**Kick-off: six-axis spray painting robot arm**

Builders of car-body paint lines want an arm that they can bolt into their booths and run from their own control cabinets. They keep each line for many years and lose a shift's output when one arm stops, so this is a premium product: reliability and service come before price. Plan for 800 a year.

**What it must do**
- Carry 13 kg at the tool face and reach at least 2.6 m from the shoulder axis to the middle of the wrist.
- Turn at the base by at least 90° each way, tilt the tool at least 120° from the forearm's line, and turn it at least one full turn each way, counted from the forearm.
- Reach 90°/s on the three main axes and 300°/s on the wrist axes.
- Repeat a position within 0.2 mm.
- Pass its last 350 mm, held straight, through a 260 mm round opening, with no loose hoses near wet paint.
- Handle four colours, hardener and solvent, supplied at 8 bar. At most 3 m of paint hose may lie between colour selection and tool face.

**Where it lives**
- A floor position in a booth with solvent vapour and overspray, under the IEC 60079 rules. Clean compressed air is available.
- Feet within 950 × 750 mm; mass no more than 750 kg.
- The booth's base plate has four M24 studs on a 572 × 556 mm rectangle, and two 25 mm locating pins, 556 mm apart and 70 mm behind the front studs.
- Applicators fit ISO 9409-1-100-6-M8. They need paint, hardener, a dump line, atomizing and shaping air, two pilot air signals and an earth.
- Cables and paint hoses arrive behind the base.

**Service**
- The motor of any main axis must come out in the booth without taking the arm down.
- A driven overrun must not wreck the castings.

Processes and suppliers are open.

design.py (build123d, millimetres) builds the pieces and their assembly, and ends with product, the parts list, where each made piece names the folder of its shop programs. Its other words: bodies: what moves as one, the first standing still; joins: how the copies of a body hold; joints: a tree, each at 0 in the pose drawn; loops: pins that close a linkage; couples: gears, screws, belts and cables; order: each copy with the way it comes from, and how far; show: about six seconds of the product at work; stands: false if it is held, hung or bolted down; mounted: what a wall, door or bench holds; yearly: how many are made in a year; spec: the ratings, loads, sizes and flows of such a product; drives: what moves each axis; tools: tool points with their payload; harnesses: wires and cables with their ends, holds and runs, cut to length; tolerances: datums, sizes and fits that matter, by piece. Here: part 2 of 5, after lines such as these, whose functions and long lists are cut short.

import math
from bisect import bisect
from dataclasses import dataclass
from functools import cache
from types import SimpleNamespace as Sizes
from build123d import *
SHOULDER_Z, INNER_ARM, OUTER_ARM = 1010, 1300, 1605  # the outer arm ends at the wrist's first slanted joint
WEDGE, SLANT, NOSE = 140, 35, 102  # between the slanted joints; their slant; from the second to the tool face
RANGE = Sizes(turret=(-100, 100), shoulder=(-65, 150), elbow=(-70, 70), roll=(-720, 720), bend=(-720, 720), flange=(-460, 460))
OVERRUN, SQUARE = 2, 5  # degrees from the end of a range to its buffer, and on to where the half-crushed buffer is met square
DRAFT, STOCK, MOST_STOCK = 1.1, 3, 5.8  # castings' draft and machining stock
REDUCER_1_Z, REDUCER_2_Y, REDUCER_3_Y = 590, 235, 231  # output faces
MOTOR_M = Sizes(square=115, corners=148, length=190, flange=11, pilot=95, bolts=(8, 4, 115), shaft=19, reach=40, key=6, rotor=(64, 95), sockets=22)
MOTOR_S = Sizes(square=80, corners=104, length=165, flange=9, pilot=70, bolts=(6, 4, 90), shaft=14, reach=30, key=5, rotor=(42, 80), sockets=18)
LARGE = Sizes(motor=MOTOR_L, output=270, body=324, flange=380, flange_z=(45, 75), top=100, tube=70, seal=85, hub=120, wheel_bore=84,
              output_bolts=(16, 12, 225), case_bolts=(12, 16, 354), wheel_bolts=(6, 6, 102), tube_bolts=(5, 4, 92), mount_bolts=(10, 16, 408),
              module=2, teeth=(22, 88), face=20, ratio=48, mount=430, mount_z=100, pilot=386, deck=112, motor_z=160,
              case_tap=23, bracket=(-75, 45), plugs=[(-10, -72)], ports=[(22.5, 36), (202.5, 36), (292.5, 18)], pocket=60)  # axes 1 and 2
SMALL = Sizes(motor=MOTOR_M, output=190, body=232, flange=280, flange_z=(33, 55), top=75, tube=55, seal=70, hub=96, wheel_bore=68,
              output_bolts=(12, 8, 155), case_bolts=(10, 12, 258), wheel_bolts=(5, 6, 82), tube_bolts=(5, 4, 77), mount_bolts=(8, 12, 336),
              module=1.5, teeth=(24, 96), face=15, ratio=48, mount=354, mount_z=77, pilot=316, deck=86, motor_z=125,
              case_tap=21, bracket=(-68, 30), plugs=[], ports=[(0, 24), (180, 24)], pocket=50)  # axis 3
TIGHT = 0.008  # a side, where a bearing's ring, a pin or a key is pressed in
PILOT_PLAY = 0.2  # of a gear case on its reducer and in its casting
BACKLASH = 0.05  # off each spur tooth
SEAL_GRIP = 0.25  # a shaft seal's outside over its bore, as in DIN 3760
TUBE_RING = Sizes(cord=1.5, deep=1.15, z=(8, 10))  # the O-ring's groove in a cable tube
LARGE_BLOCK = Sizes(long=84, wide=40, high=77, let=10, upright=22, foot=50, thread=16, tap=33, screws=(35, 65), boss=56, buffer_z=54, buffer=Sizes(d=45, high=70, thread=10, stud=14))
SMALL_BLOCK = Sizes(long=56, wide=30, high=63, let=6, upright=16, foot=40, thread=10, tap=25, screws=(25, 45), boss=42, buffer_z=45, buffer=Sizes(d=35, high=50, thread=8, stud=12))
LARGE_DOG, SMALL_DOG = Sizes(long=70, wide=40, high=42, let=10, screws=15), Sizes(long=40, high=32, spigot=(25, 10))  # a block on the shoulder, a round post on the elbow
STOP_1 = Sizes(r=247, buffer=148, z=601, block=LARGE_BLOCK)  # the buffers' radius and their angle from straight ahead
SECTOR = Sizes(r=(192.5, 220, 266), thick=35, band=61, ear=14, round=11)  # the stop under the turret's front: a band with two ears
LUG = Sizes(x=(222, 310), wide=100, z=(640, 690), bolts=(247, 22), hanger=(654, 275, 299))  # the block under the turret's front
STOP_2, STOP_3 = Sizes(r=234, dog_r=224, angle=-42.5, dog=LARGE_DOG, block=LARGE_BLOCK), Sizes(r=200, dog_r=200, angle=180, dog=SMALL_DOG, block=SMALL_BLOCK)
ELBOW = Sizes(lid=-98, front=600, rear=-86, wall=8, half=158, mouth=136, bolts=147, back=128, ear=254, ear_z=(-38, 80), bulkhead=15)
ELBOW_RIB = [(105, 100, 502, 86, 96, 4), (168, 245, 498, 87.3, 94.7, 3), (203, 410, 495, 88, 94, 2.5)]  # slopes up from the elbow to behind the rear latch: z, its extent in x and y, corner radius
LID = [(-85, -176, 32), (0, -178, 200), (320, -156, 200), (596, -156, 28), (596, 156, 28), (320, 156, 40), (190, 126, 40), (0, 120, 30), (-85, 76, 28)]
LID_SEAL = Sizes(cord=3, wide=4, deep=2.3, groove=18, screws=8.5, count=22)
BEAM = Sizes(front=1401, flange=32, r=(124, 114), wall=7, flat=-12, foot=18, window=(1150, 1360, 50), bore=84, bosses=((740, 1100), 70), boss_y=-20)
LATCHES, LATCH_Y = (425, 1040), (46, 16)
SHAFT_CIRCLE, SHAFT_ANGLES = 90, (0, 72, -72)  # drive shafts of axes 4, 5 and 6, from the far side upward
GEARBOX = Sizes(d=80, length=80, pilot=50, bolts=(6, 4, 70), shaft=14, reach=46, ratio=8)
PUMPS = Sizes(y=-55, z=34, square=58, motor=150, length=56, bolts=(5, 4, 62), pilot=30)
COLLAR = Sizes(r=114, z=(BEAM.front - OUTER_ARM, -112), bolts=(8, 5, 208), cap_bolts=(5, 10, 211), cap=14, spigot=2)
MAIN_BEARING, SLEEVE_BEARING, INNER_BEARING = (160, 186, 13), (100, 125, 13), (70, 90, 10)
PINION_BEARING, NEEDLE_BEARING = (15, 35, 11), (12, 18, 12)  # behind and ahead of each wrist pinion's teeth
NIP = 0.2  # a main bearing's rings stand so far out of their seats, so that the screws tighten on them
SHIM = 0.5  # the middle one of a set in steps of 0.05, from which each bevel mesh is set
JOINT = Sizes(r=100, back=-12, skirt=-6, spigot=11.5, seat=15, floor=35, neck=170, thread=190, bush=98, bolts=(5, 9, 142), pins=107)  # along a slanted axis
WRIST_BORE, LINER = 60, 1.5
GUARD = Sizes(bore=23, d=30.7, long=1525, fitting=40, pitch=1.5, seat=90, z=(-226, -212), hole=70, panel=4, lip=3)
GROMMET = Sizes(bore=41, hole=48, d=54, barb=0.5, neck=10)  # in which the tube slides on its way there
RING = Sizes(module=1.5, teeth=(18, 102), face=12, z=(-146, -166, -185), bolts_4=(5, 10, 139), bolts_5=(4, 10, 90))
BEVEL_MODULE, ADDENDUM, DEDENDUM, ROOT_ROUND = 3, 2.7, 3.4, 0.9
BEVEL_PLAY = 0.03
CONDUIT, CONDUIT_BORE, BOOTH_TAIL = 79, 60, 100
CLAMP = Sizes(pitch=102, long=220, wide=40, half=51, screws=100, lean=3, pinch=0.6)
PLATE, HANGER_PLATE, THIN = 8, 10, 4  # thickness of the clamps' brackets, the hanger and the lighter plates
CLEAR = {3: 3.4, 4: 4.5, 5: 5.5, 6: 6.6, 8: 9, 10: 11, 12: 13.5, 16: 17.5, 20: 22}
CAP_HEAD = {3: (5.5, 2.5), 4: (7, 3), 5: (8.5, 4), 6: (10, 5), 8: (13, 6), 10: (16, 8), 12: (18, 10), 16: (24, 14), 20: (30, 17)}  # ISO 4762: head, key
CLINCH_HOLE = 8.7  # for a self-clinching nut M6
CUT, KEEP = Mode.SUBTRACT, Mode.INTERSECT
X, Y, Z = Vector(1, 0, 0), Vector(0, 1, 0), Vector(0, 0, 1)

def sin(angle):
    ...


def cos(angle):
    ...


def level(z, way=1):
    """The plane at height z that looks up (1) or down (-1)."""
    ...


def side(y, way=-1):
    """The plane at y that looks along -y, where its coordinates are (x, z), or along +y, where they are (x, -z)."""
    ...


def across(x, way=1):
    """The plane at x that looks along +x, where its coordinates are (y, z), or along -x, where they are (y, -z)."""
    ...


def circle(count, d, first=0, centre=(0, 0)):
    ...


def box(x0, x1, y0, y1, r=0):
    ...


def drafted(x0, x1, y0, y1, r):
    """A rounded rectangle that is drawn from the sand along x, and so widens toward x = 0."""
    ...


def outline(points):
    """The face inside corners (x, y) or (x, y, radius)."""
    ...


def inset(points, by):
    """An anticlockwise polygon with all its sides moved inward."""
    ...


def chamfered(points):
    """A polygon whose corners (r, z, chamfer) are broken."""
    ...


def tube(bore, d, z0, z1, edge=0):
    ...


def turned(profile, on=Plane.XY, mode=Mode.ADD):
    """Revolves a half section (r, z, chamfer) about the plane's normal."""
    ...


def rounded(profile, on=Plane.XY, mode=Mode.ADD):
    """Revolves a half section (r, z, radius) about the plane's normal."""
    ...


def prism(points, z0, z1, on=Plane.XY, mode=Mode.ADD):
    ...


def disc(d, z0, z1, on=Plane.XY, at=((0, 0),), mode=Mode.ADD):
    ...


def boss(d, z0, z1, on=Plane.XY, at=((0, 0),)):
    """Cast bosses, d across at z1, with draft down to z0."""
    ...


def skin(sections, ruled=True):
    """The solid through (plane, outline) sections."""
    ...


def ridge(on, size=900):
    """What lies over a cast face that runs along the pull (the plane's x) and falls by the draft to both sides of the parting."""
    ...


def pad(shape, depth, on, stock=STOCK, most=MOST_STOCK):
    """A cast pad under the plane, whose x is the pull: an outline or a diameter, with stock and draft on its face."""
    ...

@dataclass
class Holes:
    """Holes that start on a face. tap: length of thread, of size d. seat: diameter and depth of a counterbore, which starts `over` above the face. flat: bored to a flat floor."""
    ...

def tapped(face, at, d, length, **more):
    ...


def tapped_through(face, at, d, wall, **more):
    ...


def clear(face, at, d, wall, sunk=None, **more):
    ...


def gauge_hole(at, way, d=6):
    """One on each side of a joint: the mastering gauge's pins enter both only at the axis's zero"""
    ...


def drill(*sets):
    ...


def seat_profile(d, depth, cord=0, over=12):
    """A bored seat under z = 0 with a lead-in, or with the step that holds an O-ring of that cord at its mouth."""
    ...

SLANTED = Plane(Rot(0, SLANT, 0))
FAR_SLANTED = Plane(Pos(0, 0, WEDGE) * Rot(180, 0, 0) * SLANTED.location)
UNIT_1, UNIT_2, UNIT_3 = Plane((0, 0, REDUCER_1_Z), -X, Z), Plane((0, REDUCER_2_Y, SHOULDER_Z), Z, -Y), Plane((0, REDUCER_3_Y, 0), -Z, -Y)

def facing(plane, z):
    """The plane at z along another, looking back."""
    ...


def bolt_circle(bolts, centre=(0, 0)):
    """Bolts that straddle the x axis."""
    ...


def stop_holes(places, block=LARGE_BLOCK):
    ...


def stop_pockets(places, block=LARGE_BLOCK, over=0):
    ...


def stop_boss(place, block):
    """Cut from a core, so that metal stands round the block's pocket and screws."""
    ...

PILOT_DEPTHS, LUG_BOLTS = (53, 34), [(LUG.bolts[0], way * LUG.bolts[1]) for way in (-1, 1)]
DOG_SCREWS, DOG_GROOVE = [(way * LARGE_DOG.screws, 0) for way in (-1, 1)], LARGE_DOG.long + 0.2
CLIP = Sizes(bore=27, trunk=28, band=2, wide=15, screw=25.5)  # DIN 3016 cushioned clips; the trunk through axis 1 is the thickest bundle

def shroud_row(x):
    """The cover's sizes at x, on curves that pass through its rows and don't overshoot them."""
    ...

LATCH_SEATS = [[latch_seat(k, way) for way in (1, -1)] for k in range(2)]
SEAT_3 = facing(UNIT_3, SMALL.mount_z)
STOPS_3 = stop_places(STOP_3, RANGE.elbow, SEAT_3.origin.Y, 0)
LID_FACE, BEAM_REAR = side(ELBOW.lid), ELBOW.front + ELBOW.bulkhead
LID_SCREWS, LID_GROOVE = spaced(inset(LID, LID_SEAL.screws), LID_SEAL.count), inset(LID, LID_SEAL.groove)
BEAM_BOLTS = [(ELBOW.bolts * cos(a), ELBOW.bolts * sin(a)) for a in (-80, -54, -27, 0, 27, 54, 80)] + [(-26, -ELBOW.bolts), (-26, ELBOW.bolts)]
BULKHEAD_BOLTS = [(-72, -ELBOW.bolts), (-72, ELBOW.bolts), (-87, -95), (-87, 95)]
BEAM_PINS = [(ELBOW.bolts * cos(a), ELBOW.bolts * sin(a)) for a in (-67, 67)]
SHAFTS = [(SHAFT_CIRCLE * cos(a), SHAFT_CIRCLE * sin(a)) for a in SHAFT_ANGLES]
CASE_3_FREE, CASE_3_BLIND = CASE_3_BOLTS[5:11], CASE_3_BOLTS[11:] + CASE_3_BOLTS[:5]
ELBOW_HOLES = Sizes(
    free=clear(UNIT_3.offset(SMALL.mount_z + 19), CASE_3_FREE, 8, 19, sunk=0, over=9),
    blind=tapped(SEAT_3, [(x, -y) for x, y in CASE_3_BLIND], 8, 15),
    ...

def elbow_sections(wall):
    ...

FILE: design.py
@cache
def elbow_pattern():
    seat, (low, high) = SEAT_3.origin.Y, ELBOW.ear_z
    with BuildPart() as flange:
        disc(SMALL.mount, -seat - 9, -ELBOW.back + 1, Plane.XZ)
        prism([(-ELBOW.ear, low, 15), (ELBOW.ear, low, 15), (ELBOW.ear + 2, 0), (ELBOW.ear, high, 15), (-ELBOW.ear, high, 15), (-ELBOW.ear - 2, 0)], -seat - 9, -ELBOW.back + 1, Plane.XZ)
        add([ridge(Plane((0, seat + 7, 0), Z, Y)), ridge(Plane((0, ELBOW.back, 0), Z, -Y))], mode=CUT)
    with BuildPart() as p:
        add(skin(elbow_sections(0)))
        add([ridge(Plane((ELBOW.front + MOST_STOCK, 0, 0), Z, X)), ridge(Plane((ELBOW.rear - 5.5, 0, 0), Z, -X))], mode=CUT)
        add(flange.part)
        add(skin([(level(z), box(*plan)) for z, *plan in ELBOW_RIB]))
        add(pad(206, 47, Plane((0, 93, 0), Z, -Y), stock=0))
        for place, way in zip(LATCH_SEATS[0], (1, -1)):
            boss(28, -45, 4, Plane(place.origin, X, Z * way))
            split(bisect_by=place, keep=Keep.BOTTOM)
    return p.part


@cache
def elbow_core():
    motor, half = SMALL.module * sum(SMALL.teeth) / 2, MOTOR_M.square / 2 + 6
    with BuildPart() as p:
        add(skin(elbow_sections(ELBOW.wall)))
        prism(box(ELBOW.rear + ELBOW.wall, ELBOW.front - 26, -300, 300), -300, 300, mode=KEEP)
        disc(16, -25, 0, ELBOW_HOLES.bracket.face, ELBOW_HOLES.bracket.at, CUT)
        disc(SMALL.mount, -24, 0, SEAT_3, mode=CUT)
        stop_boss(STOPS_3[0], STOP_3.block)
        prism(inset(LID, 24), -20, 50, LID_FACE)  # motor 3 comes out through here
        disc(SMALL.pilot - 2 * STOCK, SMALL.mount_z - 50, SMALL.deck + 1 - STOCK, UNIT_3)
        disc(190, SMALL.mount_z - 50, SMALL.motor_z + 5, UNIT_3)
        for room in (box(motor - half, motor + half, -half, half, 32), box(motor - 55, motor + 42, 0, half + 18, 8)):
            prism(room, SMALL.mount_z - 50, SMALL.motor_z + 5, UNIT_3)
        prism([(-86, -68, 4), (-62, -ELBOW.mouth, 10), (ELBOW.mouth, -ELBOW.mouth, ELBOW.mouth - 1), (ELBOW.mouth, ELBOW.mouth, ELBOW.mouth - 1), (-62, ELBOW.mouth, 10), (-86, 68, 4),
               (-86, 8), (-81, 3), (-81, -3), (-86, -8)], -40, 60, across(ELBOW.front))
    return p.part


def make_elbow_housing():
    with BuildPart() as p:
        add(elbow_pattern())
        add(elbow_core(), mode=CUT)
        for face in (LID_FACE, across(ELBOW.front)):
            split(bisect_by=face, keep=Keep.BOTTOM)
        prism(box(-270, ELBOW.ear + 11, -200, 200), -15, 0, side(SEAT_3.origin.Y), CUT)
        turned(seat_profile(SMALL.pilot, SMALL.deck - SMALL.mount_z + 1, cord=3, over=1), SEAT_3, CUT)
        prism(box(-110, 60, -80, 170), 0, 10, across(ELBOW.rear, -1), CUT)
        stop_pockets(STOPS_3, SMALL_BLOCK)
        outer, inner = (outline(inset(LID_GROOVE, way * LID_SEAL.wide / 2)) for way in (-1, 1))
        extrude(LID_FACE * (outer - inner), LID_SEAL.deep, dir=Y, mode=CUT)
        drill(*vars(ELBOW_HOLES).values(), *stop_holes(STOPS_3, SMALL_BLOCK), *map(latch_hole, LATCH_SEATS[0]))
    return p.part


def latch_hole(seat):
    return tapped(seat, [(0, 0)], 8, 17)


BEAM_FRONT = across(BEAM.front)
COLLAR_PINS = [(COLLAR.bolts[2] / 2 * cos(a), COLLAR.bolts[2] / 2 * sin(a)) for a in (93, -125)]
CARRIER_SCREWS = [(x, way * BEAM.bosses[1]) for x in BEAM.bosses[0] for way in (-1, 1)]
BEAM_HOLES = Sizes(
    rear=clear(across(BEAM_REAR, -1), BEAM_BOLTS, 8, BEAM.foot + 8),
    rear_pins=Holes(across(BEAM_REAR, -1), BEAM_PINS, 8.02, BEAM.foot + 8, through=True, ream=True),
    pinions=Holes(BEAM_FRONT, SHAFTS, PINION_BEARING[1] - 5, BEAM.flange + 1, through=True),
    bearings=Holes(BEAM_FRONT, SHAFTS, PINION_BEARING[1] + 0.01, PINION_BEARING[2] + 0.1, ream=True, flat=True),
    collar=tapped(BEAM_FRONT, bolt_circle(COLLAR.bolts), 8, 20),
    collar_pins=Holes(BEAM_FRONT, COLLAR_PINS, 6, 12, ream=True),
    carrier=tapped_through(side(BEAM.boss_y), CARRIER_SCREWS, 8, BEAM.flat + BEAM.wall - BEAM.boss_y, seat=(30, 0), over=STOCK),
)
FOOT_CUTTER = (100, 8)  # a disc cutter faces the bolts' seats behind the foot flange
FOOT_SEATS = [tuple(Vector(p) + Vector(max(p[0], 0), p[1]).normalized() * (FOOT_CUTTER[0] / 2 - 9))[:2] for p in BEAM_BOLTS]


def beam_tube(wall, x0, x1):
    with BuildPart() as p:
        turned([(0, x0), (BEAM.r[0] - wall, x0), (BEAM.r[1] - 2 - wall, x1), (0, x1)], across(0))
        split(bisect_by=side(BEAM.flat + wall, 1))
    return p.part


@cache
def beam_pattern():
    half, back = ELBOW.half, BEAM.front - BEAM.flange
    foot = [(-20, -72), (-38, -92, 10), (-38, 1 - half, 8), (0, -half), (half - 3, 4 - half, half - 8), (half, 0), (half - 3, half - 4, half - 8), (0, half), (-38, half - 1, 8), (-38, 92, 10), (-20, 72)]
    fin = [(x, shroud_row(x)[1] - 2) for x in (BEAM_REAR + 10, 1240, back + 10)]
    fin = [(x, -z) for x, z in fin] + fin[::-1]
    with BuildPart() as p:
        add(beam_tube(0, BEAM_REAR + 5, back + 5))
        add(pad(foot, 40, across(BEAM_REAR, -1)) - ridge(across(BEAM_REAR + BEAM.foot + 6)))
        add(pad(2 * BEAM.r[1], 50, BEAM_FRONT) - ridge(across(back - 1, -1)))
        add(skin([(side(-4), inset(fin, 0.3)), (side(0), fin), (side(4), inset(fin, 0.3))]))
        boss(24, -12, STOCK, side(BEAM.boss_y), CARRIER_SCREWS)
        for seat, way in zip(LATCH_SEATS[1], (1, -1)):
            add(pad(drafted(-6, LATCH_Y[1] + 15, -14, 14, 5), 40, Plane((seat.origin.X, 0, seat.origin.Z), Y, Z * way)))
    return p.part


@cache
def beam_core():
    x0, x1, half = BEAM.window
    with BuildPart() as p:
        add(beam_tube(BEAM.wall, BEAM_REAR - 70, BEAM.front - BEAM.flange))
        disc(BEAM.bore, -BEAM.flange - 20, 50, BEAM_FRONT)
        prism(box(x0, x1, -half, half, 25), -15, 45, side(BEAM.flat))
    return p.part


def make_arm_beam():
    with BuildPart() as p:
        add(beam_pattern())
        add(beam_core(), mode=CUT)
        for face in (across(BEAM_REAR, -1), BEAM_FRONT):
            split(bisect_by=face, keep=Keep.BOTTOM)
        disc(FOOT_CUTTER[0], 0, FOOT_CUTTER[1], across(BEAM_REAR + BEAM.foot), FOOT_SEATS, CUT)
        for seat in LATCH_SEATS[1]:
            prism(box(-20, 20, -26, 26), 0, 10, seat, CUT)
        turned(seat_profile(GUARD.seat, COLLAR.z[0] - GUARD.z[0]), BEAM_FRONT, CUT)
        drill(*vars(BEAM_HOLES).values(), *map(latch_hole, LATCH_SEATS[1]))
    return p.part


PUMP_CENTRES = [(PUMPS.y, way * PUMPS.z) for way in (1, -1)]
PUMP_SCREWS = [(x, y) for x in (-23, 23) for y in (-10, 10)]
BULKHEAD_EARTH = [(-50, 88), (-58, 118)]  # studs on its back and its front, set in with thread sealant
WEEP = Sizes(wide=6, deep=9)  # a groove under each pump, which drains a leak at its shaft to the open
GEARBOX_AT = [Plane((ELBOW.front, y, z), (0, y, z), -X) for y, z in SHAFTS]
BULKHEAD = [(ELBOW.lid, -ELBOW.half, 6), (ELBOW.half, -ELBOW.half, 151), (ELBOW.half, ELBOW.half, 151), (ELBOW.lid, ELBOW.half, 6)]
BULKHEAD_FACE = level(ELBOW.bulkhead)
BULKHEAD_HOLES = Sizes(
    gearboxes=Holes(BULKHEAD_FACE, SHAFTS, GEARBOX.pilot + 0.03, ELBOW.bulkhead, through=True, ream=True),
    pumps=Holes(BULKHEAD_FACE, PUMP_CENTRES, PUMPS.pilot + 0.03, ELBOW.bulkhead, through=True, ream=True),
    pins=Holes(BULKHEAD_FACE, BEAM_PINS, 8.02, ELBOW.bulkhead, through=True, ream=True),
    gearbox_screws=clear(BULKHEAD_FACE, [p for at, a in zip(SHAFTS, SHAFT_ANGLES) for p in circle(*GEARBOX.bolts[1:], a + 45, at)], 6, ELBOW.bulkhead, sunk=7),
    motor_screws=clear(BULKHEAD_FACE, [p for at in PUMP_CENTRES for p in bolt_circle(PUMPS.bolts, at)], 5, ELBOW.bulkhead, sunk=6),
    pump_screws=tapped(BULKHEAD_FACE, [(y + u, z + v) for y, z in PUMP_CENTRES for u, v in PUMP_SCREWS], 5, 10.5),
    bolts=clear(BULKHEAD_FACE, BEAM_BOLTS + BULKHEAD_BOLTS, 8, ELBOW.bulkhead),
    earth=tapped_through(BULKHEAD_FACE, BULKHEAD_EARTH, 6, ELBOW.bulkhead),  # masked from paint, with the studs' seats
)


def make_bulkhead():
    with BuildPart() as p:
        prism(BULKHEAD, 0, ELBOW.bulkhead)
        for y, z in PUMP_CENTRES:
            prism(box(ELBOW.lid - 1, y, z - WEEP.wide / 2, z + WEEP.wide / 2), -WEEP.deep, 0, BULKHEAD_FACE, CUT)
        drill(*vars(BULKHEAD_HOLES).values())
    return p.part


# ================================================================ standard parts
@cache
def cap_screw(d, length):
    head, key = CAP_HEAD[d]
    with BuildPart() as p:
        turned([(0, -length), (d / 2, -length, 0.4), (d / 2, 0), (head / 2, 0), (head / 2, d, d / 10), (0, d)])
        prism(circle(6, key / cos(30)), 0.45 * d, d, mode=CUT)
    return p.part


def set_screw(d, length):
    with BuildPart() as p:
        turned([(0, -length), (d / 2, -length, 0.5), (d / 2, 0), (0, 0)])
        prism(circle(6, d / 2 / cos(30)), -0.6 * d, 0, mode=CUT)
    return p.part


def ring(bore, d, wide, edge=0):
    return lathe(tube(bore, d, 0, wide, edge))


def shaft_seal(shaft, bore, wide):
    """A case that is tight in its bore, and a lip that presses on the shaft."""
    r, lip = shaft / 2, (bore - shaft) / 16
    return lathe([(r + lip, 0), ((bore + SEAL_GRIP) / 2, 0, 0.3), ((bore + SEAL_GRIP) / 2, wide, 0.3), (r + lip, wide), (r - lip, wide / 2)])


def dowel(d, length):
    return lathe([(0, 0), (d / 2, 0, d / 10), (d / 2, length, d / 10), (0, length)])


def lathe(profile, *holes):
    with BuildPart() as p:
        turned(profile)
        drill(*holes)
    return p.part


def o_ring(bore, cord):
    with BuildPart() as p:
        Torus((bore + cord) / 2, cord / 2)
    return p.part


def inner_ring(bearing):
    bore, d, wide = bearing
    return ring(bore, bore + 0.4 * (d - bore), wide, 0.3)


def outer_ring(bearing):
    bore, d, wide = bearing
    track, lip = (bore + 0.4 * (d - bore)) / 2 + 0.03, (bore + 0.66 * (d - bore)) / 2
    return lathe([(track, 1), (lip, 1), (lip, 0), (d / 2, 0, 0.3), (d / 2, wide, 0.3), (lip, wide), (lip, wide - 1), (track, wide - 1)])


KEY_DEPTH = {5: (3, 2.3), 6: (3.5, 2.8)}  # DIN 6885: in the shaft, in the hub


def parallel_key(wide, long, tight=0):
    """A keyway, or the key that is so much tighter on each flank."""
    with BuildPart() as p:
        with BuildSketch():
            SlotOverall(long, wide + 2 * tight)
        extrude(amount=wide)
    return p.part


def key_seat(shaft, wide, z):
    """The floor of a keyway on a shaft's +x side."""
    return Plane((shaft / 2 - KEY_DEPTH[wide][0], 0, z), Z, X).location


def keyed_bore(shaft, wide, z0, z1):
    prism(box(0, shaft / 2 + KEY_DEPTH[wide][1], -wide / 2 - 0.02, wide / 2 + 0.02), z0, z1, mode=CUT)


def diamond_pin():
    """Relieved toward the other dowel."""
    with BuildPart() as p:
        turned([(0, 0), (4 + TIGHT, 0, 0.8), (4 + TIGHT, 12), (4, 12), (4, 40, 0.8), (0, 40)])
        for way in (-1, 1):
            prism([(-5, way * 0.4), (0, way * 3), (5, way * 0.4), (5, way * 5), (-5, way * 5)], 12, 40, mode=CUT)
    return p.part


def nut(d, flats, high):
    with BuildPart() as p:
        prism(circle(6, flats / cos(30)), 0, high)
        disc(d, 0, high, mode=CUT)
    return p.part


def clinch_nut():
    return lathe([(3, -0.9), (CLINCH_HOLE / 2, -0.9), (CLINCH_HOLE / 2, 0), (5.5, 0), (5.5, 4), (3, 4)])


def threaded_plug(d, length, flats, head):
    with BuildPart() as p:
        disc(d, -length, 0)
        prism(circle(6, flats / cos(30)), 0, head)
    return p.part


def anchor(grip, proud):
    """An anchor stud with its nut and thick washer, as far as the face of the booth's base plate."""
    with BuildPart() as p:
        turned([(0, -grip), (12, -grip), (12, 0), (22, 0), (22, 8, 1), (12, 8), (12, proud, 2), (0, proud)])
        prism(circle(6, 36 / cos(30)), 8, 29.5)
    return p.part


def cushioned_clip(bore):
    """A P-clip that lies on z = 0, with its screw at the origin and the bundle along y."""
    r = bore / 2 + CLIP.band
    with BuildPart() as p:
        prism(box(-r - 10, 7, -CLIP.wide / 2, CLIP.wide / 2), 0, CLIP.band)
        disc(2 * r - 0.2, -CLIP.wide / 2, CLIP.wide / 2, Plane.XZ, [(-r - 10, r)])
        disc(bore, -CLIP.wide, CLIP.wide, Plane.XZ, [(-r - 10, r + 0.1)], CUT)
        disc(CLEAR[6], 0, CLIP.band, mode=CUT)
    return p.part


def clip_centre(bore):
    return Pos(-bore / 2 - CLIP.band - 10, 0, bore / 2 + CLIP.band)


# ================================================================ spur gears
def tooth_gaps(module, teeth, z0, z1):
    """Cuts involute teeth of 20 degrees, with a tooth on the x axis."""
    pitch = module * teeth / 2
    base, root, tip = pitch * cos(20), pitch - 1.25 * module, pitch + 1.1 * module

    def involute(r):
        angle = math.acos(min(base / r, 1))
        return math.degrees(math.tan(angle) - angle)

    def flank(r, way):
        half = 90 / teeth + math.degrees(BACKLASH / 2 / pitch) + involute(r) - involute(pitch)
        return Vector(r * cos(half), way * r * sin(half), z0)

    low = max(base, root)
    edges = [Edge.make_three_point_arc(flank(low, way), flank((low + tip) / 2 - 0.1 * module, way), flank(tip, way)) for way in (-1, 1)]
    edges += [Edge.make_line(flank(root, way), flank(low, way)) for way in (-1, 1) if low > root]
    outside = Vector(tip + module, 0, z0)
    edges += [Edge.make_line(flank(root, -1), flank(root, 1)), *(Edge.make_line(flank(tip, way), outside) for way in (-1, 1))]
    gap = Solid.extrude(Face(Wire(edges)), Z * (z1 - z0))
    add([Rot(0, 0, 360 * (k + 0.5) / teeth) * gap for k in range(teeth)], mode=CUT)


def meshed(teeth, toward, wheel=0):
    """The turn of a pinion that stands at an angle round a wheel with the given turn."""
    return Rot(0, 0, toward + 180 + 180 / teeth[0] + (toward - wheel) * teeth[1] / teeth[0])


# ================================================================ drive units of axes 1 to 3
def offset_of(unit):
    return unit.module * sum(unit.teeth) / 2


def wheel_z(unit):
    return unit.motor_z - unit.motor.reach


def unit_holes(unit):
    motor, seat, web = unit.motor, unit.flange_z[1], wheel_profile(unit)[-1][1]
    return Sizes(
        output=tapped(level(0, -1), bolt_circle(unit.output_bolts), unit.output_bolts[0], 2 * unit.output_bolts[0]),
        tube=tapped(level(0, -1), bolt_circle(unit.tube_bolts), 5, 10),
        hub=tapped(level(wheel_z(unit)), bolt_circle(unit.wheel_bolts), unit.wheel_bolts[0], 14),
        flange=clear(level(unit.flange_z[0], -1), bolt_circle(unit.case_bolts), unit.case_bolts[0], seat - unit.flange_z[0]),
        wheel=clear(level(web), bolt_circle(unit.wheel_bolts), unit.wheel_bolts[0], web),
        tube_flange=clear(level(-4, -1), bolt_circle(unit.tube_bolts), 5, 4),
        motor=clear(level(motor.flange), bolt_circle(motor.bolts), motor.bolts[0], motor.flange),
        ports=[Holes(Plane(Rot(0, 0, a) * Pos(unit.body / 2 - 1, 0, z) * Rot(0, 90, 0)), [(0, 0)], 10, (unit.body - unit.output) / 2, tap=10, seat=(17, 0), over=1, through=True, fine=1) for a, z in unit.ports],
    )


def reducer_case(unit):
    (z0, z1), body = unit.flange_z, unit.body / 2
    return lathe([(unit.output / 2 + 0.05, 8), (body, 8, 2), (body, z0), (unit.flange / 2, z0, 1), (unit.flange / 2, z1, 1), (body, z1), (body, z1 + 10, 1), (body - 12, z1 + 10),
                  (body - 12, unit.top, 1), (unit.output / 2 + 0.05, unit.top), (unit.output / 2 + 0.05, z1 + 0.05), (unit.output / 2 + 8.05, z1 + 0.05), (unit.output / 2 + 8.05, z0 - 0.05),
                  (unit.output / 2 + 0.05, z0 - 0.05)], unit_holes(unit).flange, *unit_holes(unit).ports)


def reducer_output(unit):
    (z0, z1), r, hub, holes = unit.flange_z, unit.output / 2, unit.hub / 2 + 0.05, unit_holes(unit)
    return lathe([(unit.tube / 2 + 0.03, 0, 0.5), (r, 0, 1), (r, z0), (r + 8, z0), (r + 8, z1), (r, z1), (r, unit.top), (hub, unit.top), (hub, z1 + 0.05), (hub + 6, z1 + 0.05), (hub + 6, z0 - 0.05),
                  (unit.tube / 2 + 0.03, z0 - 0.05)], holes.output, holes.tube)


def reducer_input(unit):
    (z0, z1), r, seat, top = unit.flange_z, unit.hub / 2, unit.wheel_bore / 2 - 0.02, wheel_z(unit)
    return lathe([(unit.tube / 2 + 2, z0), (r + 6, z0), (r + 6, z1), (r, z1), (r, top), (seat, top), (seat, top + 8, 0.8), (unit.tube / 2 + 2, top + 8)], unit_holes(unit).hub)


def wheel_profile(unit):
    bore, tip, recess, web = unit.wheel_bore / 2, unit.module * (unit.teeth[1] + 2) / 2, unit.wheel_bolts[2] / 2 + 14, unit.face - unit.wheel_bolts[0]
    return [(bore, 0, 0.6), (tip, 0, 0.6), (tip, unit.face, 0.6), (recess + 4, unit.face), (recess, web), (bore, web, 0.6)]


def centre_wheel(unit):
    with BuildPart() as p:
        turned(wheel_profile(unit))
        tooth_gaps(unit.module, unit.teeth[1], 0, unit.face)
        drill(unit_holes(unit).wheel)
    return p.part


def pinion_profile(unit):
    return tube(unit.motor.shaft + 0.02, unit.module * (unit.teeth[0] + 2), 0, unit.face + 2, 0.6)


def motor_pinion(unit):
    with BuildPart() as p:
        turned(pinion_profile(unit))
        tooth_gaps(unit.module, unit.teeth[0], 0, unit.face + 2)
        keyed_bore(unit.motor.shaft, unit.motor.key, 0, unit.face + 2)
    return p.part


def tube_profile(unit):
    r, flange = unit.tube / 2, unit.tube_bolts[2] / 2 + 7
    return [(r - 3, -4, 2), (flange, -4, 0.5), (flange, 0), (r, 0), (r, unit.motor_z, 1), (r - 3, unit.motor_z, 1.2)]


def cable_tube(unit):
    with BuildPart() as p:
        turned(tube_profile(unit))
        turned(tube(unit.tube - 2 * TUBE_RING.deep, unit.tube + 2, *TUBE_RING.z), mode=CUT)
        drill(unit_holes(unit).tube_flange)
    return p.part


def bush_profile(unit):
    """A bush with a wide mouth in each end of a cable tube, which keeps the harness off the steel."""
    r = unit.tube / 2 - 3
    return [(r - 1.5, -14, 0.7), (r + 0.045, -14, 0.5), (r + 0.045, 0), (r + 2.5, 0), (r + 2.5, 4, 0.5), (r + 1, 4), (r - 0.6, 2.4), (r - 1.5, -1)]


def tube_ring_bore(unit):
    return unit.tube - 2.5


def case_holes(unit):
    motor, top, flange = unit.motor, level(unit.motor_z), unit.mount_z - unit.flange_z[1]
    seat = level(unit.flange_z[1], -1)
    mounts = [clear(seat, bolt_circle(unit.mount_bolts), 10, flange)] if unit is LARGE else [
        clear(seat, [(x, -y) for x, y in CASE_3_BLIND], 8, flange), tapped_through(seat, [(x, -y) for x, y in CASE_3_FREE], 8, flange)]
    return Sizes(
        reducer=[tapped(seat, bolt_circle(unit.case_bolts), unit.case_bolts[0], unit.case_tap)],
        mounts=mounts,
        motor=[tapped(top, bolt_circle(motor.bolts, (offset_of(unit), 0)), motor.bolts[0], 1.5 * motor.bolts[0] + 4)],
        bracket=[tapped(top, [(unit.bracket[0], way * unit.bracket[1]) for way in (-1, 1)], 6, 10)],
        plugs=[Holes(top, [p], 10, unit.motor_z - chamber_of(unit)[1], tap=10, through=True, fine=1) for p in unit.plugs],
    )


def chamber_of(unit):
    """The radius and the roof of the centre wheel's room."""
    return unit.module * (unit.teeth[1] + 2) / 2 + 4, wheel_z(unit) + unit.face + 3


def case_core(unit):
    (chamber, roof), floor = chamber_of(unit), unit.top + 3
    with BuildPart() as p:
        rounded([(0, unit.flange_z[0]), (unit.body / 2 - STOCK + 1, unit.flange_z[0]), (unit.body / 2 - STOCK - 1, floor, 5), (chamber + 1, floor, 3), (chamber, roof, 3), (0, roof)])
    return p.part

def case_pattern(unit):
    """Flange and pilot, a dome over the centre wheel, and the motor's pad."""
    seat, chamber = unit.flange_z[1] - STOCK, chamber_of(unit)[0]
    top, x, half = unit.motor_z + STOCK, offset_of(unit), unit.motor.square / 2
    with BuildPart() as p:
        rounded([(0, seat), (unit.mount / 2, seat), (unit.mount / 2 - 0.7, unit.mount_z + STOCK), (unit.pilot / 2 + STOCK, unit.mount_z + STOCK), (unit.pilot / 2 + STOCK - 0.3, unit.deck),
                 (chamber + 10, unit.deck, 5), (chamber + 9, top), (0, top)])
        add(skin([(level(unit.deck - 1), box(x - half - 1, x + half + 1, -half - 1, half + 1, 19)), (level(top), box(x - half, x + half, -half, half, 18))]))
    return p.part


def gear_case(unit):
    seat, motor = level(unit.flange_z[1], -1), Plane((offset_of(unit), 0, unit.motor_z))
    with BuildPart() as p:
        add(case_pattern(unit))
        add(case_core(unit), mode=CUT)
        for face in (seat, motor):
            split(bisect_by=face, keep=Keep.BOTTOM)
        pilot = (unit.pilot - PILOT_PLAY) / 2
        turned([(pilot, unit.mount_z), (unit.mount, unit.mount_z), (unit.mount, unit.deck + 1), (pilot - 1.6, unit.deck + 1), (pilot, unit.deck - 0.6)], mode=CUT)
        turned(seat_profile(unit.body + PILOT_PLAY, 12, cord=3, over=1), seat, CUT)
        turned(seat_profile(unit.seal, 8, over=1), level(chamber_of(unit)[1], -1), CUT)
        disc(unit.tube + 2, 0, unit.motor_z, mode=CUT)
        turned(seat_profile(unit.motor.pilot + 0.04, 5, cord=2, over=1), motor, CUT)
        disc(unit.pocket, unit.top - unit.motor_z, 0, motor, mode=CUT)
        drill(*(h for group in vars(case_holes(unit)).values() for h in group))
    return p.part


def oil_vessel():
    """A translucent pot on a hollow stud, with a breather in its cap."""
    with BuildPart() as p:
        add(threaded_plug(10, 7, 17, 8))
        turned([(0, 8), (25, 8, 2), (25, 85, 2), (9, 85), (9, 95, 2), (0, 95)])
        turned([(0, -7), (2.5, -7), (2.5, 10), (23, 10), (23, 83), (1, 83), (1, 95), (0, 95)], mode=CUT)
    return p.part


def motor_sockets(motor):
    """The power and the resolver socket: where its mouth is, and its bore."""
    if motor is MOTOR_S:
        return [(Plane((0, way * motor.sockets, motor.length + 12)), d) for way, d in ((1, 17), (-1, 12))]
    return [(Plane((way * motor.sockets, motor.square / 2 + 16, motor.length - 40), X, Y), d) for way, d in ((-1, 23), (1, 12))]


def rotor_profile(motor, gap, shoulder):
    """Shaft, magnet rotor, brake disc and resolver rotor; with a gap, their room in the stator."""
    (d, long), r, start = motor.rotor, motor.shaft / 2 + 4 + gap / 10, motor.flange + 14
    brake, resolver = start + long + 16, motor.length - 24
    steps = [(r, shoulder), (r, start - gap / 10), (d / 2 + gap, start - gap / 10), (d / 2 + gap, start + long + gap / 10), (r, start + long + gap / 10)]
    for z, high, radius in ((brake, 6, d / 2 + 6), (resolver, 14, r + 5)):
        steps += [(r, z - gap), (radius + gap, z - gap), (radius + gap, z + high + gap), (r, z + high + gap)]
    return [*steps[:-1], (0, resolver + 14 + gap)]


def motor_stator(motor):
    half, relief = motor.square / 2, motor.bolts[2] / 2 * cos(45) - 1.1 * motor.bolts[0]
    with BuildPart() as p:
        prism(box(-half, half, -half, half), 0, motor.length)
        turned([(0, 0), (motor.corners / 2, 0), (motor.corners / 2, motor.length, 4), (0, motor.length)], mode=KEEP)
        for k in range(4):
            prism(box(relief, half + 20, relief, half + 20, 6), motor.flange, motor.length, Plane(Rot(0, 0, 90 * k)), CUT)
        turned([(0, -3.5), (motor.pilot / 2, -3.5, 0.6), (motor.pilot / 2, 0), (0, 0)])
        turned([(0, -4), *rotor_profile(motor, 0.5, -4)], mode=CUT)
        for mouth, d in motor_sockets(motor):
            disc(d + 3, -18, 0, mouth)
            turned(tube(d - 4, d - 1, -12, 0), mouth, CUT)
        drill(clear(level(motor.flange), bolt_circle(motor.bolts), motor.bolts[0], motor.flange))
    return p.part


def rotor_end(motor):
    return tapped(level(-motor.reach, -1), [(0, 0)], 6, 16)


def rotor_key(unit):
    return key_seat(unit.motor.shaft, unit.motor.key, (unit.face + 1) / 2 - unit.motor.reach)


def motor_rotor(motor, unit=None):
    shoulder = unit.face + 1 - motor.reach if unit else -3
    with BuildPart() as p:
        turned([(0, -motor.reach), (motor.shaft / 2, -motor.reach, 0.5), (motor.shaft / 2, shoulder), *rotor_profile(motor, 0, shoulder)])
        if unit:
            add(rotor_key(unit) * parallel_key(motor.key, MOTOR_KEY[unit.face]), mode=CUT)
            drill(rotor_end(motor))
        else:
            add(WRIST_MOTOR_KEY * parallel_key(*SHAFT_KEY), mode=CUT)
    return p.part


MOTOR_KEY = {LARGE.face: 18, SMALL.face: 14}


def make_large_gear_case():
    return gear_case(LARGE)


def make_small_gear_case():
    return gear_case(SMALL)


def make_large_centre_wheel():
    return centre_wheel(LARGE)


def make_small_centre_wheel():
    return centre_wheel(SMALL)


def make_large_motor_pinion():
    return motor_pinion(LARGE)


def make_small_motor_pinion():
    return motor_pinion(SMALL)


def make_large_cable_tube():
    return cable_tube(LARGE)


def make_small_cable_tube():
    return cable_tube(SMALL)


def make_large_tube_bush():
    return lathe(bush_profile(LARGE))


def make_small_tube_bush():
    return lathe(bush_profile(SMALL))


# ================================================================ stops
LUG_HOLES = Sizes(bolts=clear(level(LUG.z[1]), LUG_BOLTS, 12, LUG.z[1] - LUG.z[0]), hanger=tapped(side(-LUG.wide / 2), [(x, LUG.hanger[0]) for x in LUG.hanger[1:]], 10, 20))
SECTOR_FACE = level(REDUCER_1_Z + LARGE.flange_z[1] - SECTOR.thick, -1)
SECTOR_HOLES = clear(level(0), [p for p in bolt_circle(LARGE.mount_bolts) if p[0] > SECTOR.r[1] * cos(SECTOR.band)], 10, SECTOR.thick)
DOG_HOLES = clear(level(LARGE_DOG.high), DOG_SCREWS, 16, LARGE_DOG.high, sunk=19)
DOG_PROFILE = [(CLEAR[12] / 2, -SMALL_DOG.spigot[1], 0.5), (SMALL_DOG.spigot[0] / 2 - 0.02, -SMALL_DOG.spigot[1], 0.8), (SMALL_DOG.spigot[0] / 2 - 0.02, 0), *tube(CLEAR[12], SMALL_DOG.long, 0, SMALL_DOG.high, 0.5)[1:]]


def make_turret_lug():
    with BuildPart() as p:
        prism(box(*LUG.x, -LUG.wide / 2, LUG.wide / 2), *LUG.z)
        drill(*vars(LUG_HOLES).values())
    return p.part


def sector_plan():
    (inner, band, outer), face = SECTOR.r, STOP_1.buffer - RANGE.turret[1] - OVERRUN - SQUARE
    arcs = [(band, 0, face - SECTOR.ear), (outer, face - SECTOR.ear, face), (band, face, SECTOR.band), (inner, SECTOR.band, 0)]
    with BuildSketch() as plan:
        with BuildLine():
            rims = [CenterArc((0, 0), r, start, end - start) for r, start, end in arcs]
            for before, after in zip(rims, rims[1:]):
                Line(before @ 1, after @ 0)
            mirror(about=Plane.XZ)
        make_face()
        fillet([v for v in plan.vertices() if abs(Vector(v).length - band) < 0.01 and band * cos(face + 1) < v.X < band - 1], SECTOR.round)
    return plan.face()


def make_stop_sector():
    with BuildPart() as p:
        extrude(sector_plan(), SECTOR.thick, dir=-Z)
        drill(SECTOR_HOLES)
    return p.part


def block_holes(block):
    return Sizes(foot=clear(level(block.foot), [(x, 0) for x in block.screws], block.thread, block.foot), buffer=tapped_through(across(0, -1), [(0, -block.buffer_z)], block.buffer.thread, block.upright))


def stop_block(block):
    with BuildPart() as p:
        prism([(0, 0), (block.long, 0), (block.long, block.foot), (block.upright, block.foot), (block.upright, block.high), (0, block.high)], -block.wide / 2, block.wide / 2, Plane.XZ)
        drill(*vars(block_holes(block)).values())
    return p.part


def make_large_stop_block():
    return stop_block(LARGE_BLOCK)


def make_small_stop_block():
    return stop_block(SMALL_BLOCK)


def make_shoulder_dog():
    with BuildPart() as p:
        Box(LARGE_DOG.long, LARGE_DOG.wide, LARGE_DOG.high, align=(Align.CENTER, Align.CENTER, Align.MIN))
        drill(DOG_HOLES)
    return p.part


def make_elbow_dog():
    return lathe(DOG_PROFILE)


def buffer(size):
    return lathe([(0, -size.stud), (size.thread / 2, -size.stud), (size.thread / 2, 0), (size.d / 2, 0), (size.d / 2, size.high, 2), (0, size.high)])


# ================================================================ wrist drives
GEARBOX_HOLES = [tapped(level(0, -1), bolt_circle(GEARBOX.bolts), 6, 12), tapped(level(GEARBOX.length), bolt_circle(MOTOR_S.bolts), 6, 13)]
SHAFT_KEY = (5, 22)
SHAFT_SOCKET = 21  # reamed in each end of a shaft's tube
HUB_PROFILE = [(7.01, 0, 0.5), (12.5, 0, 0.5), (12.5, 30), (SHAFT_SOCKET / 2 - 0.02, 30), (SHAFT_SOCKET / 2 - 0.02, 42, 1), (7.01, 42, 0.5)]
HUB_Z = (ELBOW.front + 18 - OUTER_ARM, COLLAR.z[0] - BEAM.flange - 5)  # the outer ends of a drive shaft
SHAFT_TUBE = (25, 2.5, HUB_Z[1] - HUB_Z[0] - 60)
SHAFT_SOCKETS = [Holes(face, [(0, 0)], SHAFT_SOCKET, 14, ream=True, flat=True) for face in (level(0, -1), level(SHAFT_TUBE[2]))]
PINION_KEY = key_seat(GEARBOX.shaft, 5, HUB_Z[1] - 14)
OUTPUT_KEY = key_seat(GEARBOX.shaft, 5, 14 - GEARBOX.reach)
WRIST_MOTOR_KEY = key_seat(MOTOR_S.shaft, MOTOR_S.key, 13 - MOTOR_S.reach)
HUB_SCREW = tapped_through(Plane((-12.5, 0, 21), Z, -X), [(0, 0)], 5, 7)
CIRCLIP, CIRCLIP_GROOVE = (14.3, 21, 1), 1.1  # DIN 471 for a shaft of 15
PINION_BEARING_Z, NEEDLE_Z = COLLAR.z[0] - PINION_BEARING[2], RING.z[0] + 2


def gearbox_case():
    half, top = MOTOR_S.square / 2, GEARBOX.length
    with BuildPart() as p:
        prism(box(-half, half, -half, half, 9), top - 20, top)
        turned([(0, -4), (GEARBOX.pilot / 2, -4, 0.6), (GEARBOX.pilot / 2, 0), (half - 0.5, 0, 0.5), (half - 0.5, top - 20), (0, top - 20)])
        turned([(0, -4), (10.04, -4), (10.04, 17.95), (28.5, 17.95), (28.5, 40.05), (16, 40.05), (16, 43.95), (20, 43.95), (20, 50.05), (15.04, 50.05), (15.04, top - 5),
                (MOTOR_S.pilot / 2 + 0.02, top - 5), (MOTOR_S.pilot / 2 + 0.02, top), (0, top)], mode=CUT)
        drill(*GEARBOX_HOLES)
    return p.part


def gearbox_output():
    with BuildPart() as p:
        turned([(0, -GEARBOX.reach), (GEARBOX.shaft / 2 - 0.01, -GEARBOX.reach, 0.6), (GEARBOX.shaft / 2 - 0.01, -17.5), (10, -17.5), (10, 18), (28, 18), (28, 40), (0, 40)])
        add(OUTPUT_KEY * parallel_key(*SHAFT_KEY), mode=CUT)
    return p.part


def gearbox_input():
    with BuildPart() as p:
        turned([(0, 41), (15, 41), (15, 44), (19.5, 44), (19.5, 50), (15, 50), (15, 74), (MOTOR_S.shaft / 2 + 0.01, 74, 0.5), (MOTOR_S.shaft / 2 + 0.01, 49), (0, 49)])
        keyed_bore(MOTOR_S.shaft, MOTOR_S.key, 49, 74)
    return p.part


def circlip():
    with BuildPart() as p:
        add(ring(*CIRCLIP))
        prism(box(0, 20, -1.5, 1.5), 0, CIRCLIP[2], mode=CUT)
    return p.part


def make_shaft_hub():
    with BuildPart() as p:
        turned(HUB_PROFILE)
        keyed_bore(GEARBOX.shaft, SHAFT_KEY[0], 0, 42)
        drill(HUB_SCREW)
    return p.part


def make_shaft_tube():
    d, wall, long = SHAFT_TUBE
    return lathe(tube(d - 2 * wall, d, 0, long), *SHAFT_SOCKETS)


def pinion_teeth(k):
    return RING.z[k] - RING.face - 0.5, RING.z[k] + 0.5


def wrist_pinion_profile(k):
    """Keyed tail, ball bearing's seat, stem with the teeth, and the journal on which the needles run."""
    (z0, z1), tip, seat, tail = pinion_teeth(k), RING.module * (RING.teeth[0] + 2) / 2, PINION_BEARING[0] / 2 + 0.5 * TIGHT, GEARBOX.shaft / 2 - 0.01
    stem, shoulder, journal, end = 10, pinion_teeth(0)[1], NEEDLE_BEARING[0] / 2, NEEDLE_Z + NEEDLE_BEARING[2] - 0.3
    ahead = [(stem, z1), (stem, shoulder, 0.5)] if k else []
    return [(0, HUB_Z[1] - 28), (tail, HUB_Z[1] - 28, 1), (tail, PINION_BEARING_Z - 4.5), (seat, PINION_BEARING_Z - 4), (seat, COLLAR.z[0]), (stem, COLLAR.z[0]), (stem, z0), (tip, z0, 0.5), (tip, z1, 0.5),
            *ahead, (journal, shoulder), (journal, end, 0.8), (0, end)]


def wrist_pinion(k):
    with BuildPart() as p:
        turned(wrist_pinion_profile(k))
        turned(tube(CIRCLIP[0], 20, PINION_BEARING_Z - CIRCLIP_GROOVE, PINION_BEARING_Z), mode=CUT)
        tooth_gaps(RING.module, RING.teeth[0], *pinion_teeth(k))
        add(PINION_KEY * parallel_key(*SHAFT_KEY), mode=CUT)
    return p.part


def make_roll_pinion():
    return wrist_pinion(0)


def make_bend_pinion():
    return wrist_pinion(1)


def make_flange_pinion():
    return wrist_pinion(2)


def needle_bearing():
    bore, d, wide = NEEDLE_BEARING
    track, lip = bore / 2 + 0.02, bore / 2 + 0.5
    return lathe([(track, 1), (lip, 1), (lip, 0), (d / 2, 0, 0.5), (d / 2, wide, 0.5), (lip, wide), (lip, wide - 1), (track, wide - 1)])


# ================================================================ bevel gears
def on_cone(gear, back, height):
    """(radius, distance from the apex) of a point `back` from the teeth's outer end, at a height over the pitch cone that shrinks toward the apex."""
    reach = BEVEL_MODULE * gear.teeth / 2 / sin(gear.cone)
    share = 1 - back / reach
    return share * (reach * sin(gear.cone) + height * cos(gear.cone)), share * (reach * cos(gear.cone) - height * sin(gear.cone))


def bevel_blank(gear, bore, apex=0, way=1):
    """The toothed end of a half section, from the outer tip inward to the bore; the gear's body lies that way from its apex."""
    points = [on_cone(gear, 0, ADDENDUM), on_cone(gear, gear.face, ADDENDUM), on_cone(gear, gear.face, -DEDENDUM - 0.6)]
    return [(r, apex + way * z) for r, z in [*points, (bore / 2, points[-1][1])]]


def gap_width(gear, height):
    """Half a tooth gap at the outer end, from the involute of the back cone."""
    pitch = BEVEL_MODULE * gear.teeth / 2 / cos(gear.cone)
    angles = [math.acos(pitch * cos(20) / r) for r in (pitch + height, pitch)]
    spread = (math.tan(angles[0]) - angles[0]) - (math.tan(angles[1]) - angles[1])
    return (pitch + height) * ((math.pi * BEVEL_MODULE / 2 + BEVEL_PLAY) / 2 / pitch + spread)


def bevel_gaps(gear, apex=0, way=1, first=0):
    """Cuts straight bevel teeth, with a gap `first` pitches from the x axis."""
    def corner(back, height, hand):
        r, z = on_cone(gear, back, height)
        return Vector(r, hand * gap_width(gear, height) * r / on_cone(gear, 0, height)[0], apex + way * z)

    heights, ends = (ROOT_ROUND - DEDENDUM, 0, ADDENDUM + 0.6), []
    for back in (-5, gear.face + 0.4):
        flanks = [Edge.make_three_point_arc(*(corner(back, h, hand) for h in heights)) for hand in (-1, 1)]
        root = Edge.make_three_point_arc(corner(back, heights[0], -1), corner(back, -DEDENDUM, 0), corner(back, heights[0], 1))
        top = Edge.make_line(corner(back, heights[2], -1), corner(back, heights[2], 1))
        ends.append(Wire([root, flanks[1], top, flanks[0]]))
    gap = Solid.make_loft(ends, True)
    add([Rot(0, 0, 360 * (k + first) / gear.teeth) * gap for k in range(gear.teeth)], mode=CUT)


def tip_radius(gear):
    return on_cone(gear, 0, ADDENDUM)[0]


def radial(r, z, count, first=0):
    """Planes that look outward, evenly round the z axis."""
    return [Plane((x, y, z), Z, (x, y, 0)) for x, y in circle(count, 2 * r, first)]


def cross_pins(d, r, z, count, first=0):
    """Holes for dowels, reamed through a hub and its tube together."""
    return [Holes(face, [(0, 0)], d, r - WRIST_BORE / 2, through=True, ream=True) for face in radial(r, z, count, first)]


# ================================================================ wrist collar
SLEEVE_BORE = WRIST_BORE + 2 * LINER
NECK_Z = COLLAR.z[1] - COLLAR.spigot  # front of the main bearing
ROOT_Z = NECK_Z - MAIN_BEARING[2]  # its back
MAIN_SEAT = MAIN_BEARING[1] / 2 + 0.02  # the main bearings' outer rings slide in, and are clamped
SEAL = (JOINT.neck, JOINT.neck + 8, 4)  # slim rotary seal of each wrist body, made to order, with a PTFE lip for a hard anodised track
SEAL_LEAD = (0.8, 1.4)  # the lead-in of that track
COLLAR_SEAT_Z = -166  # of the collar's screws, whose counterbores the bearing cap covers
COLLAR_FRONT, COLLAR_BACK = level(COLLAR.z[1]), level(COLLAR.z[0], -1)
COLLAR_PROFILE = [(88, COLLAR.z[0], 0.5), (COLLAR.r, COLLAR.z[0], 0.5), (COLLAR.r, COLLAR.z[1], 0.5), (MAIN_SEAT, COLLAR.z[1], 0.5), (MAIN_SEAT, ROOT_Z), (88.5, ROOT_Z), (88.5, ROOT_Z - 5), (79, ROOT_Z - 5),
                  (79, NEEDLE_Z), (88, NEEDLE_Z)]
COLLAR_HOLES = Sizes(
    screws=clear(COLLAR_FRONT, bolt_circle(COLLAR.bolts), 8, COLLAR.z[1] - COLLAR.z[0], sunk=COLLAR.z[1] - COLLAR_SEAT_Z),
    cap=tapped(COLLAR_FRONT, bolt_circle(COLLAR.cap_bolts), 5, 12),
    pinions=Holes(COLLAR_BACK, SHAFTS, 32, NEEDLE_Z - COLLAR.z[0], flat=True),
    needles=Holes(level(NEEDLE_Z, -1), SHAFTS, NEEDLE_BEARING[1] - 2 * TIGHT, NEEDLE_BEARING[2] + 0.5, ream=True, flat=True),
    grease=Holes(radial(COLLAR.r, RING.z[2], 1, -20)[0], [(0, 0)], 6, 27, tap=9, through=True),
    gauge=gauge_hole((COLLAR.r, 0, ROOT_Z + 6), X, 4),
    pins=Holes(COLLAR_BACK, [(x, -y) for x, y in COLLAR_PINS], 6.02, 12, ream=True),
)
CAP_PROFILE = [(SEAL[1] / 2, 0, 0.3), (MAIN_SEAT - 0.04, 0, 0.3), (MAIN_SEAT - 0.04, COLLAR.spigot + NIP), (COLLAR.r - 1, COLLAR.spigot + NIP, 0.5), (COLLAR.r - 1, COLLAR.cap, 1.5),
               (SEAL[0] / 2 + 0.5, COLLAR.cap, 0.5), (SEAL[0] / 2 + 0.5, SEAL[2]), (SEAL[1] / 2, SEAL[2])]
CAP_HOLES = clear(level(COLLAR.cap), bolt_circle(COLLAR.cap_bolts), 5, COLLAR.cap, sunk=6)
GUARD_BUSH = [(GUARD.hole / 2, GUARD.z[0]), (GUARD.seat / 2 + 0.045, GUARD.z[0], 1), (GUARD.seat / 2 + 0.045, GUARD.z[1], 0.5), (39, GUARD.z[1], 0.5), (39, GUARD.z[0] + GUARD.panel),
              (GUARD.hole / 2, GUARD.z[0] + GUARD.panel)]
FITTING = Sizes(thread=GUARD.fitting, tube=GUARD.d, stud=11, flats=46, d=50, long=16, bore=26, floor=-4, socket=Plane.XY)  # of the guard tube
ENTRY_FITTING = Sizes(thread=63, tube=CONDUIT - CLAMP.pinch, stud=14, flats=82, d=90, long=36, bore=54, floor=4, ball=94, socket=Plane(Pos(0, 0, 14) * Rot(20, 0, 0)))


def make_wrist_collar():
    return lathe(COLLAR_PROFILE, *vars(COLLAR_HOLES).values())


def make_bearing_cap():
    return lathe(CAP_PROFILE, CAP_HOLES)


def make_guard_bush():
    return lathe(GUARD_BUSH)


def membrane():
    """It shuts the wrist off behind, and gives as the tube slides and sways."""
    with BuildPart() as p:
        turned(tube(GUARD.hole - 6, GUARD.hole + 6, -GUARD.lip, GUARD.panel + GUARD.lip, 1))
        turned(tube(GUARD.d + 1, GUARD.hole - 2, 1, 2.5))
        turned(tube(GUARD.hole, GUARD.seat, 0, GUARD.panel), mode=CUT)
    return p.part


def grommet():
    """A barb snaps behind the panel."""
    r, top = GROMMET.hole / 2, THIN + GROMMET.neck
    return lathe([(GROMMET.bore / 2, -GROMMET.neck, 1.5), (r - 1, -GROMMET.neck), (r + GROMMET.barb, 0), (r, 0), (r, THIN), (GROMMET.d / 2, THIN), (GROMMET.d / 2, top, 2), (GROMMET.bore / 2, top, 3)])


def conduit_fitting(size):
    """The tube is pushed in on a sealing cap, and claws lock in its ribs."""
    with BuildPart() as p:
        add(threaded_plug(size.thread, size.stud, size.flats, 8))
        disc(size.d, -size.stud, 8, mode=KEEP)
        turned([(0, 8), (size.d / 2, 8), (size.d / 2, size.long, 2), (0, size.long)])
        disc(size.bore, -size.stud, size.floor, mode=CUT)
        disc(size.tube, size.floor, size.long, mode=CUT)
    return p.part


def swivel_fitting(size):
    """Its socket sits in a ball joint, which is turned downward and clamped."""
    with BuildPart() as p:
        with Locations(size.socket.origin):
            Sphere(size.ball / 2)
        split(bisect_by=level(6))
        add(threaded_plug(size.thread, size.stud, size.flats, 8))
        with BuildSketch(size.socket.offset(size.long)):
            Circle(size.d / 2)
        extrude(amount=12 - size.long)
        disc(size.bore, -size.stud, size.long - 6, mode=CUT)
        with BuildSketch(size.socket.offset(size.floor)):
            Circle(size.tube / 2)
        extrude(amount=size.ball, mode=CUT)
    return p.part


# ================================================================ wrist bodies
SLEEVE_BEARINGS_Z, INNER_BEARINGS_Z, NOSE_BEARINGS_Z, IDLER_BEARINGS_Z = (-123, -95), (-120, -34), (-72, -34), (22, 32)
RING_SEAT, ROOT_SEAT = INNER_BEARING[1] / 2 - TIGHT, SLEEVE_BEARING[1] / 2 - 2 * TIGHT
WRIST_BLANK = 64  # how far the root and the nose reach before their slant is cut
ROOT_PROFILE = [(ROOT_SEAT, ROOT_Z + NIP, 0.5), (MAIN_BEARING[0] / 2 + TIGHT, ROOT_Z + NIP, 0.5), (MAIN_BEARING[0] / 2 + TIGHT, NECK_Z), (JOINT.neck / 2 - SEAL_LEAD[0], NECK_Z),
                (JOINT.neck / 2, NECK_Z + SEAL_LEAD[1]), (JOINT.neck / 2, -88), (91, -66), (96, -36), (97, -16), (97, WRIST_BLANK),
                (58.5, WRIST_BLANK), (58.5, SLEEVE_BEARINGS_Z[1] + SLEEVE_BEARING[2]), (ROOT_SEAT, SLEEVE_BEARINGS_Z[1] + SLEEVE_BEARING[2])]
ROOT_HOLES = [tapped(level(ROOT_Z + NIP, -1), bolt_circle(RING.bolts_4), 5, 11), gauge_hole((0, -96, -40), -Y, 4)]
DOME = Sizes(r=101, centre=-12, end=-85)
NOSE_SEAL = (80, 100, 10)
NOSE_SEAT = RING_SEAT - TIGHT  # aluminium grows more than the rings when warm
NOSE_SHOULDER = (NOSE_BEARINGS_Z[0] + INNER_BEARING[2] + SHIM, NOSE_BEARINGS_Z[1] - SHIM)
NOSE_BORE = [(NOSE_SEAT, WRIST_BLANK), (NOSE_SEAT, NOSE_SHOULDER[1]), (42, NOSE_SHOULDER[1]), (42, NOSE_SHOULDER[0]), (NOSE_SEAT, NOSE_SHOULDER[0]), (NOSE_SEAT, DOME.end + NOSE_SEAL[2], 0.5),
             (NOSE_SEAL[1] / 2, DOME.end + NOSE_SEAL[2]), (NOSE_SEAL[1] / 2, DOME.end, 0.5)]
NOSE_GAUGE = gauge_hole((0, DOME.r - 1, -30), Y, 4)
NOSE_PROFILE = [(DOME.r, DOME.centre), (DOME.r, NOSE_BORE[0][1]), *NOSE_BORE, (math.sqrt(DOME.r**2 - (DOME.end - DOME.centre) ** 2), DOME.end)]  # closed by the dome's arc
# A slanted joint's spigot, from its bore outward: bearing seat, seal track, back face and rim
SPIGOT_SHOULDER = JOINT.seat - MAIN_BEARING[2]
SPIGOT = [(0, 8), (61, 8), (61, JOINT.spigot), (MAIN_BEARING[0] / 2 + TIGHT, JOINT.spigot, 0.5), (MAIN_BEARING[0] / 2 + TIGHT, SPIGOT_SHOULDER), (JOINT.neck / 2 - SEAL_LEAD[0], SPIGOT_SHOULDER),
          (JOINT.neck / 2, SPIGOT_SHOULDER - SEAL_LEAD[1]), (JOINT.neck / 2, JOINT.back), (JOINT.r - 2, JOINT.back)]
ROOT_SPIGOT, NOSE_SPIGOT = ([*SPIGOT, (SPIGOT[-1][0] + rim / 5, JOINT.back - rim), (150, JOINT.back - rim)] for rim in (10, 30))
TIE_BOLTS = [p for p in circle(*JOINT.bolts[1:]) if abs(p[1]) > 30]  # three are left out where the slanted bore passes
TIE_PIN = circle(1, JOINT.bolts[2], 100)
SPIGOT_HOLES = [tapped(SLANTED.offset(JOINT.spigot), TIE_BOLTS, 5, 11), Holes(SLANTED.offset(JOINT.spigot), TIE_PIN, 5, 6.5, ream=True, flat=True)]
BUSH_END = JOINT.floor + 8
# The wedge's socket for it, from the skirt inward: thread, bearing seat, room for the tie gear, seat of the idler's bush, and passage
SOCKET = [(JOINT.thread / 2, JOINT.skirt), (JOINT.thread / 2, 3.5), (MAIN_SEAT, 3.5, 0.5), (MAIN_SEAT, JOINT.seat), (90.5, JOINT.seat), (90.5, JOINT.floor), (JOINT.bush / 2, JOINT.floor, 0.5),
          (JOINT.bush / 2, BUSH_END + 0.5), (45, BUSH_END + 0.5), (45, 100), (0, 100)]
SKIRT = [(JOINT.r, JOINT.skirt, 0.8), (JOINT.r, 15), (JOINT.r + 30, 25.5)]  # its shoulder just clears the other skirt at the wedge's thin side
BLEND = Sizes(r=JOINT.r + 10.2, cutter=20, angle=80, end=37)  # the shoulder is milled away round the thick side
WEDGE_D, SWING = 204, 278  # the wedge's bar; what the wrist's bodies sweep when they are turned on the slant
RELIEF, SOCKET_RELIEF, NUT_RELIEF, FLANGE_RELIEF = 2, JOINT.thread + 0.6, JOINT.thread - 1.8, INNER_BEARING[0] + 0.6  # width and diameters of the thread reliefs
BUSH_PINS = circle(4, JOINT.pins, 45)
BUSH_SCREWS, NUT_LOCK_Z = circle(4, JOINT.pins + 2, 45), JOINT.skirt + 4
WEDGE_SIDE = Plane((0, WEDGE_D / 2, WEDGE / 2), Z, Y)
WEDGE_HOLES = Sizes(
    pins=[Holes(facing(SLANTED, JOINT.floor), BUSH_PINS, 4, 7.5, ream=True, flat=True)],
    bush=[tapped(facing(FAR_SLANTED, JOINT.floor), BUSH_SCREWS, 4, 7.5)],
    locks=[tapped_through(Plane(axis.location * radial(JOINT.r + 0.2, NUT_LOCK_Z, 1)[0].location), [(0, 0)], 4, 5.5) for axis in (SLANTED, FAR_SLANTED)],
    grease=[Holes(Plane((WEDGE_D / 2, 0, WEDGE / 2), Z, X), [(0, 0)], 6, 30, tap=9, through=True)],
    gauge=[tapped(WEDGE_SIDE, [(0, 0)], 10, 8.5, fine=1), Holes(WEDGE_SIDE, [(0, 0)], 4, 18, ream=True)],  # a plug keeps paint out of it
)
NUT_PROFILE = [(JOINT.neck / 2 + 0.5, JOINT.back + 0.8), (JOINT.r - 1, JOINT.back + 0.8, 0.6), (JOINT.r - 1, JOINT.skirt - 0.3), (JOINT.thread / 2, JOINT.skirt - 0.3), (JOINT.thread / 2, 2, 0.7), (SEAL[1] / 2, 2, 0.3), (SEAL[1] / 2, 2 - SEAL[2]),
               (JOINT.neck / 2 + 0.5, 2 - SEAL[2])]
NUT_HOLES = [Holes(face, [(0, 0)], 3, 4) for face in radial(JOINT.r - 1, JOINT.back + 3.25, 4, 45)]  # for a pin spanner


def slanted_spigot(profile):
    turned([*profile, (150, 160), (0, 160)], SLANTED, CUT)
    drill(*SPIGOT_HOLES)


def make_wrist_root():
    with BuildPart() as p:
        turned(ROOT_PROFILE)
        slanted_spigot(ROOT_SPIGOT)
        drill(*ROOT_HOLES)
    return p.part


def make_wrist_nose():
    with BuildPart() as p:
        with BuildSketch(Plane.XZ):
            with BuildLine():
                RadiusArc(NOSE_PROFILE[-1], NOSE_PROFILE[0], -DOME.r)
                Polyline(*chamfered(NOSE_PROFILE))
            make_face()
        revolve(axis=Axis.Z)
        slanted_spigot(NOSE_SPIGOT)
        drill(NOSE_GAUGE)
    return p.part


def make_wrist_wedge():
    with BuildPart() as p:
        disc(WEDGE_D, -90, WEDGE + 90)
        for axis in (SLANTED, FAR_SLANTED):
            turned([(0, -160), (220, -160), (220, SKIRT[-1][1]), *SKIRT[::-1], *SOCKET], axis, CUT)
            turned(tube(JOINT.thread - 4, SOCKET_RELIEF, SOCKET[1][1] - RELIEF, SOCKET[1][1]), axis, CUT)
            with BuildSketch(axis):
                SlotArc(Edge.make_circle(BLEND.r, start_angle=-BLEND.angle, end_angle=BLEND.angle), BLEND.cutter)
            extrude(amount=BLEND.end, mode=CUT)
        drill(*(h for group in vars(WEDGE_HOLES).values() for h in group))
    return p.part


def make_joint_nut():
    with BuildPart() as p:
        turned(NUT_PROFILE)
        turned(tube(NUT_RELIEF, JOINT.thread + 1, JOINT.skirt - 0.3, JOINT.skirt - 0.3 + RELIEF), mode=CUT)
        drill(*NUT_HOLES)
    return p.part


# ================================================================ wrist gearing
RING_D = RING.module * (RING.teeth[1] + 2)
GEAR_BACK = [z - RING.face for z in RING.z]
# Flat rings: bore, outside, thickness and holes
FLAT_RINGS = Sizes(
    clamp=(SLEEVE_BEARING[1] + 0.5, 168, 3.8, [(*p, CLEAR[5]) for p in bolt_circle(RING.bolts_4)]),  # ground on both faces
    roll=(117, SLEEVE_BEARING[1] - 0.4, SHIM, []),
    bend=(SLEEVE_BEARING[0] + 0.4, 109, SHIM, []),
    bush=(JOINT.bush + 0.4, 120, SHIM, [(*p, 6.2) for p in circle(4, JOINT.pins + 1, 45)]),
    bearing=(84, INNER_BEARING[1] - 0.4, SHIM, []),
    tie=(MAIN_BEARING[0] + 0.4, 169, SHIM, []),
)
# The roll gear seats on the clamp ring alone, and the bend gear on its sleeve's end. Their shims, behind the rear sleeve bearing's outer and inner ring,
# are picked from the measured stacks in steps of 0.02, and leave at most that much end play.
CLAMP_RING_Z, SLEEVE_SHIM_Z = ROOT_Z - FLAT_RINGS.clamp[2], SLEEVE_BEARINGS_Z[0] - SHIM
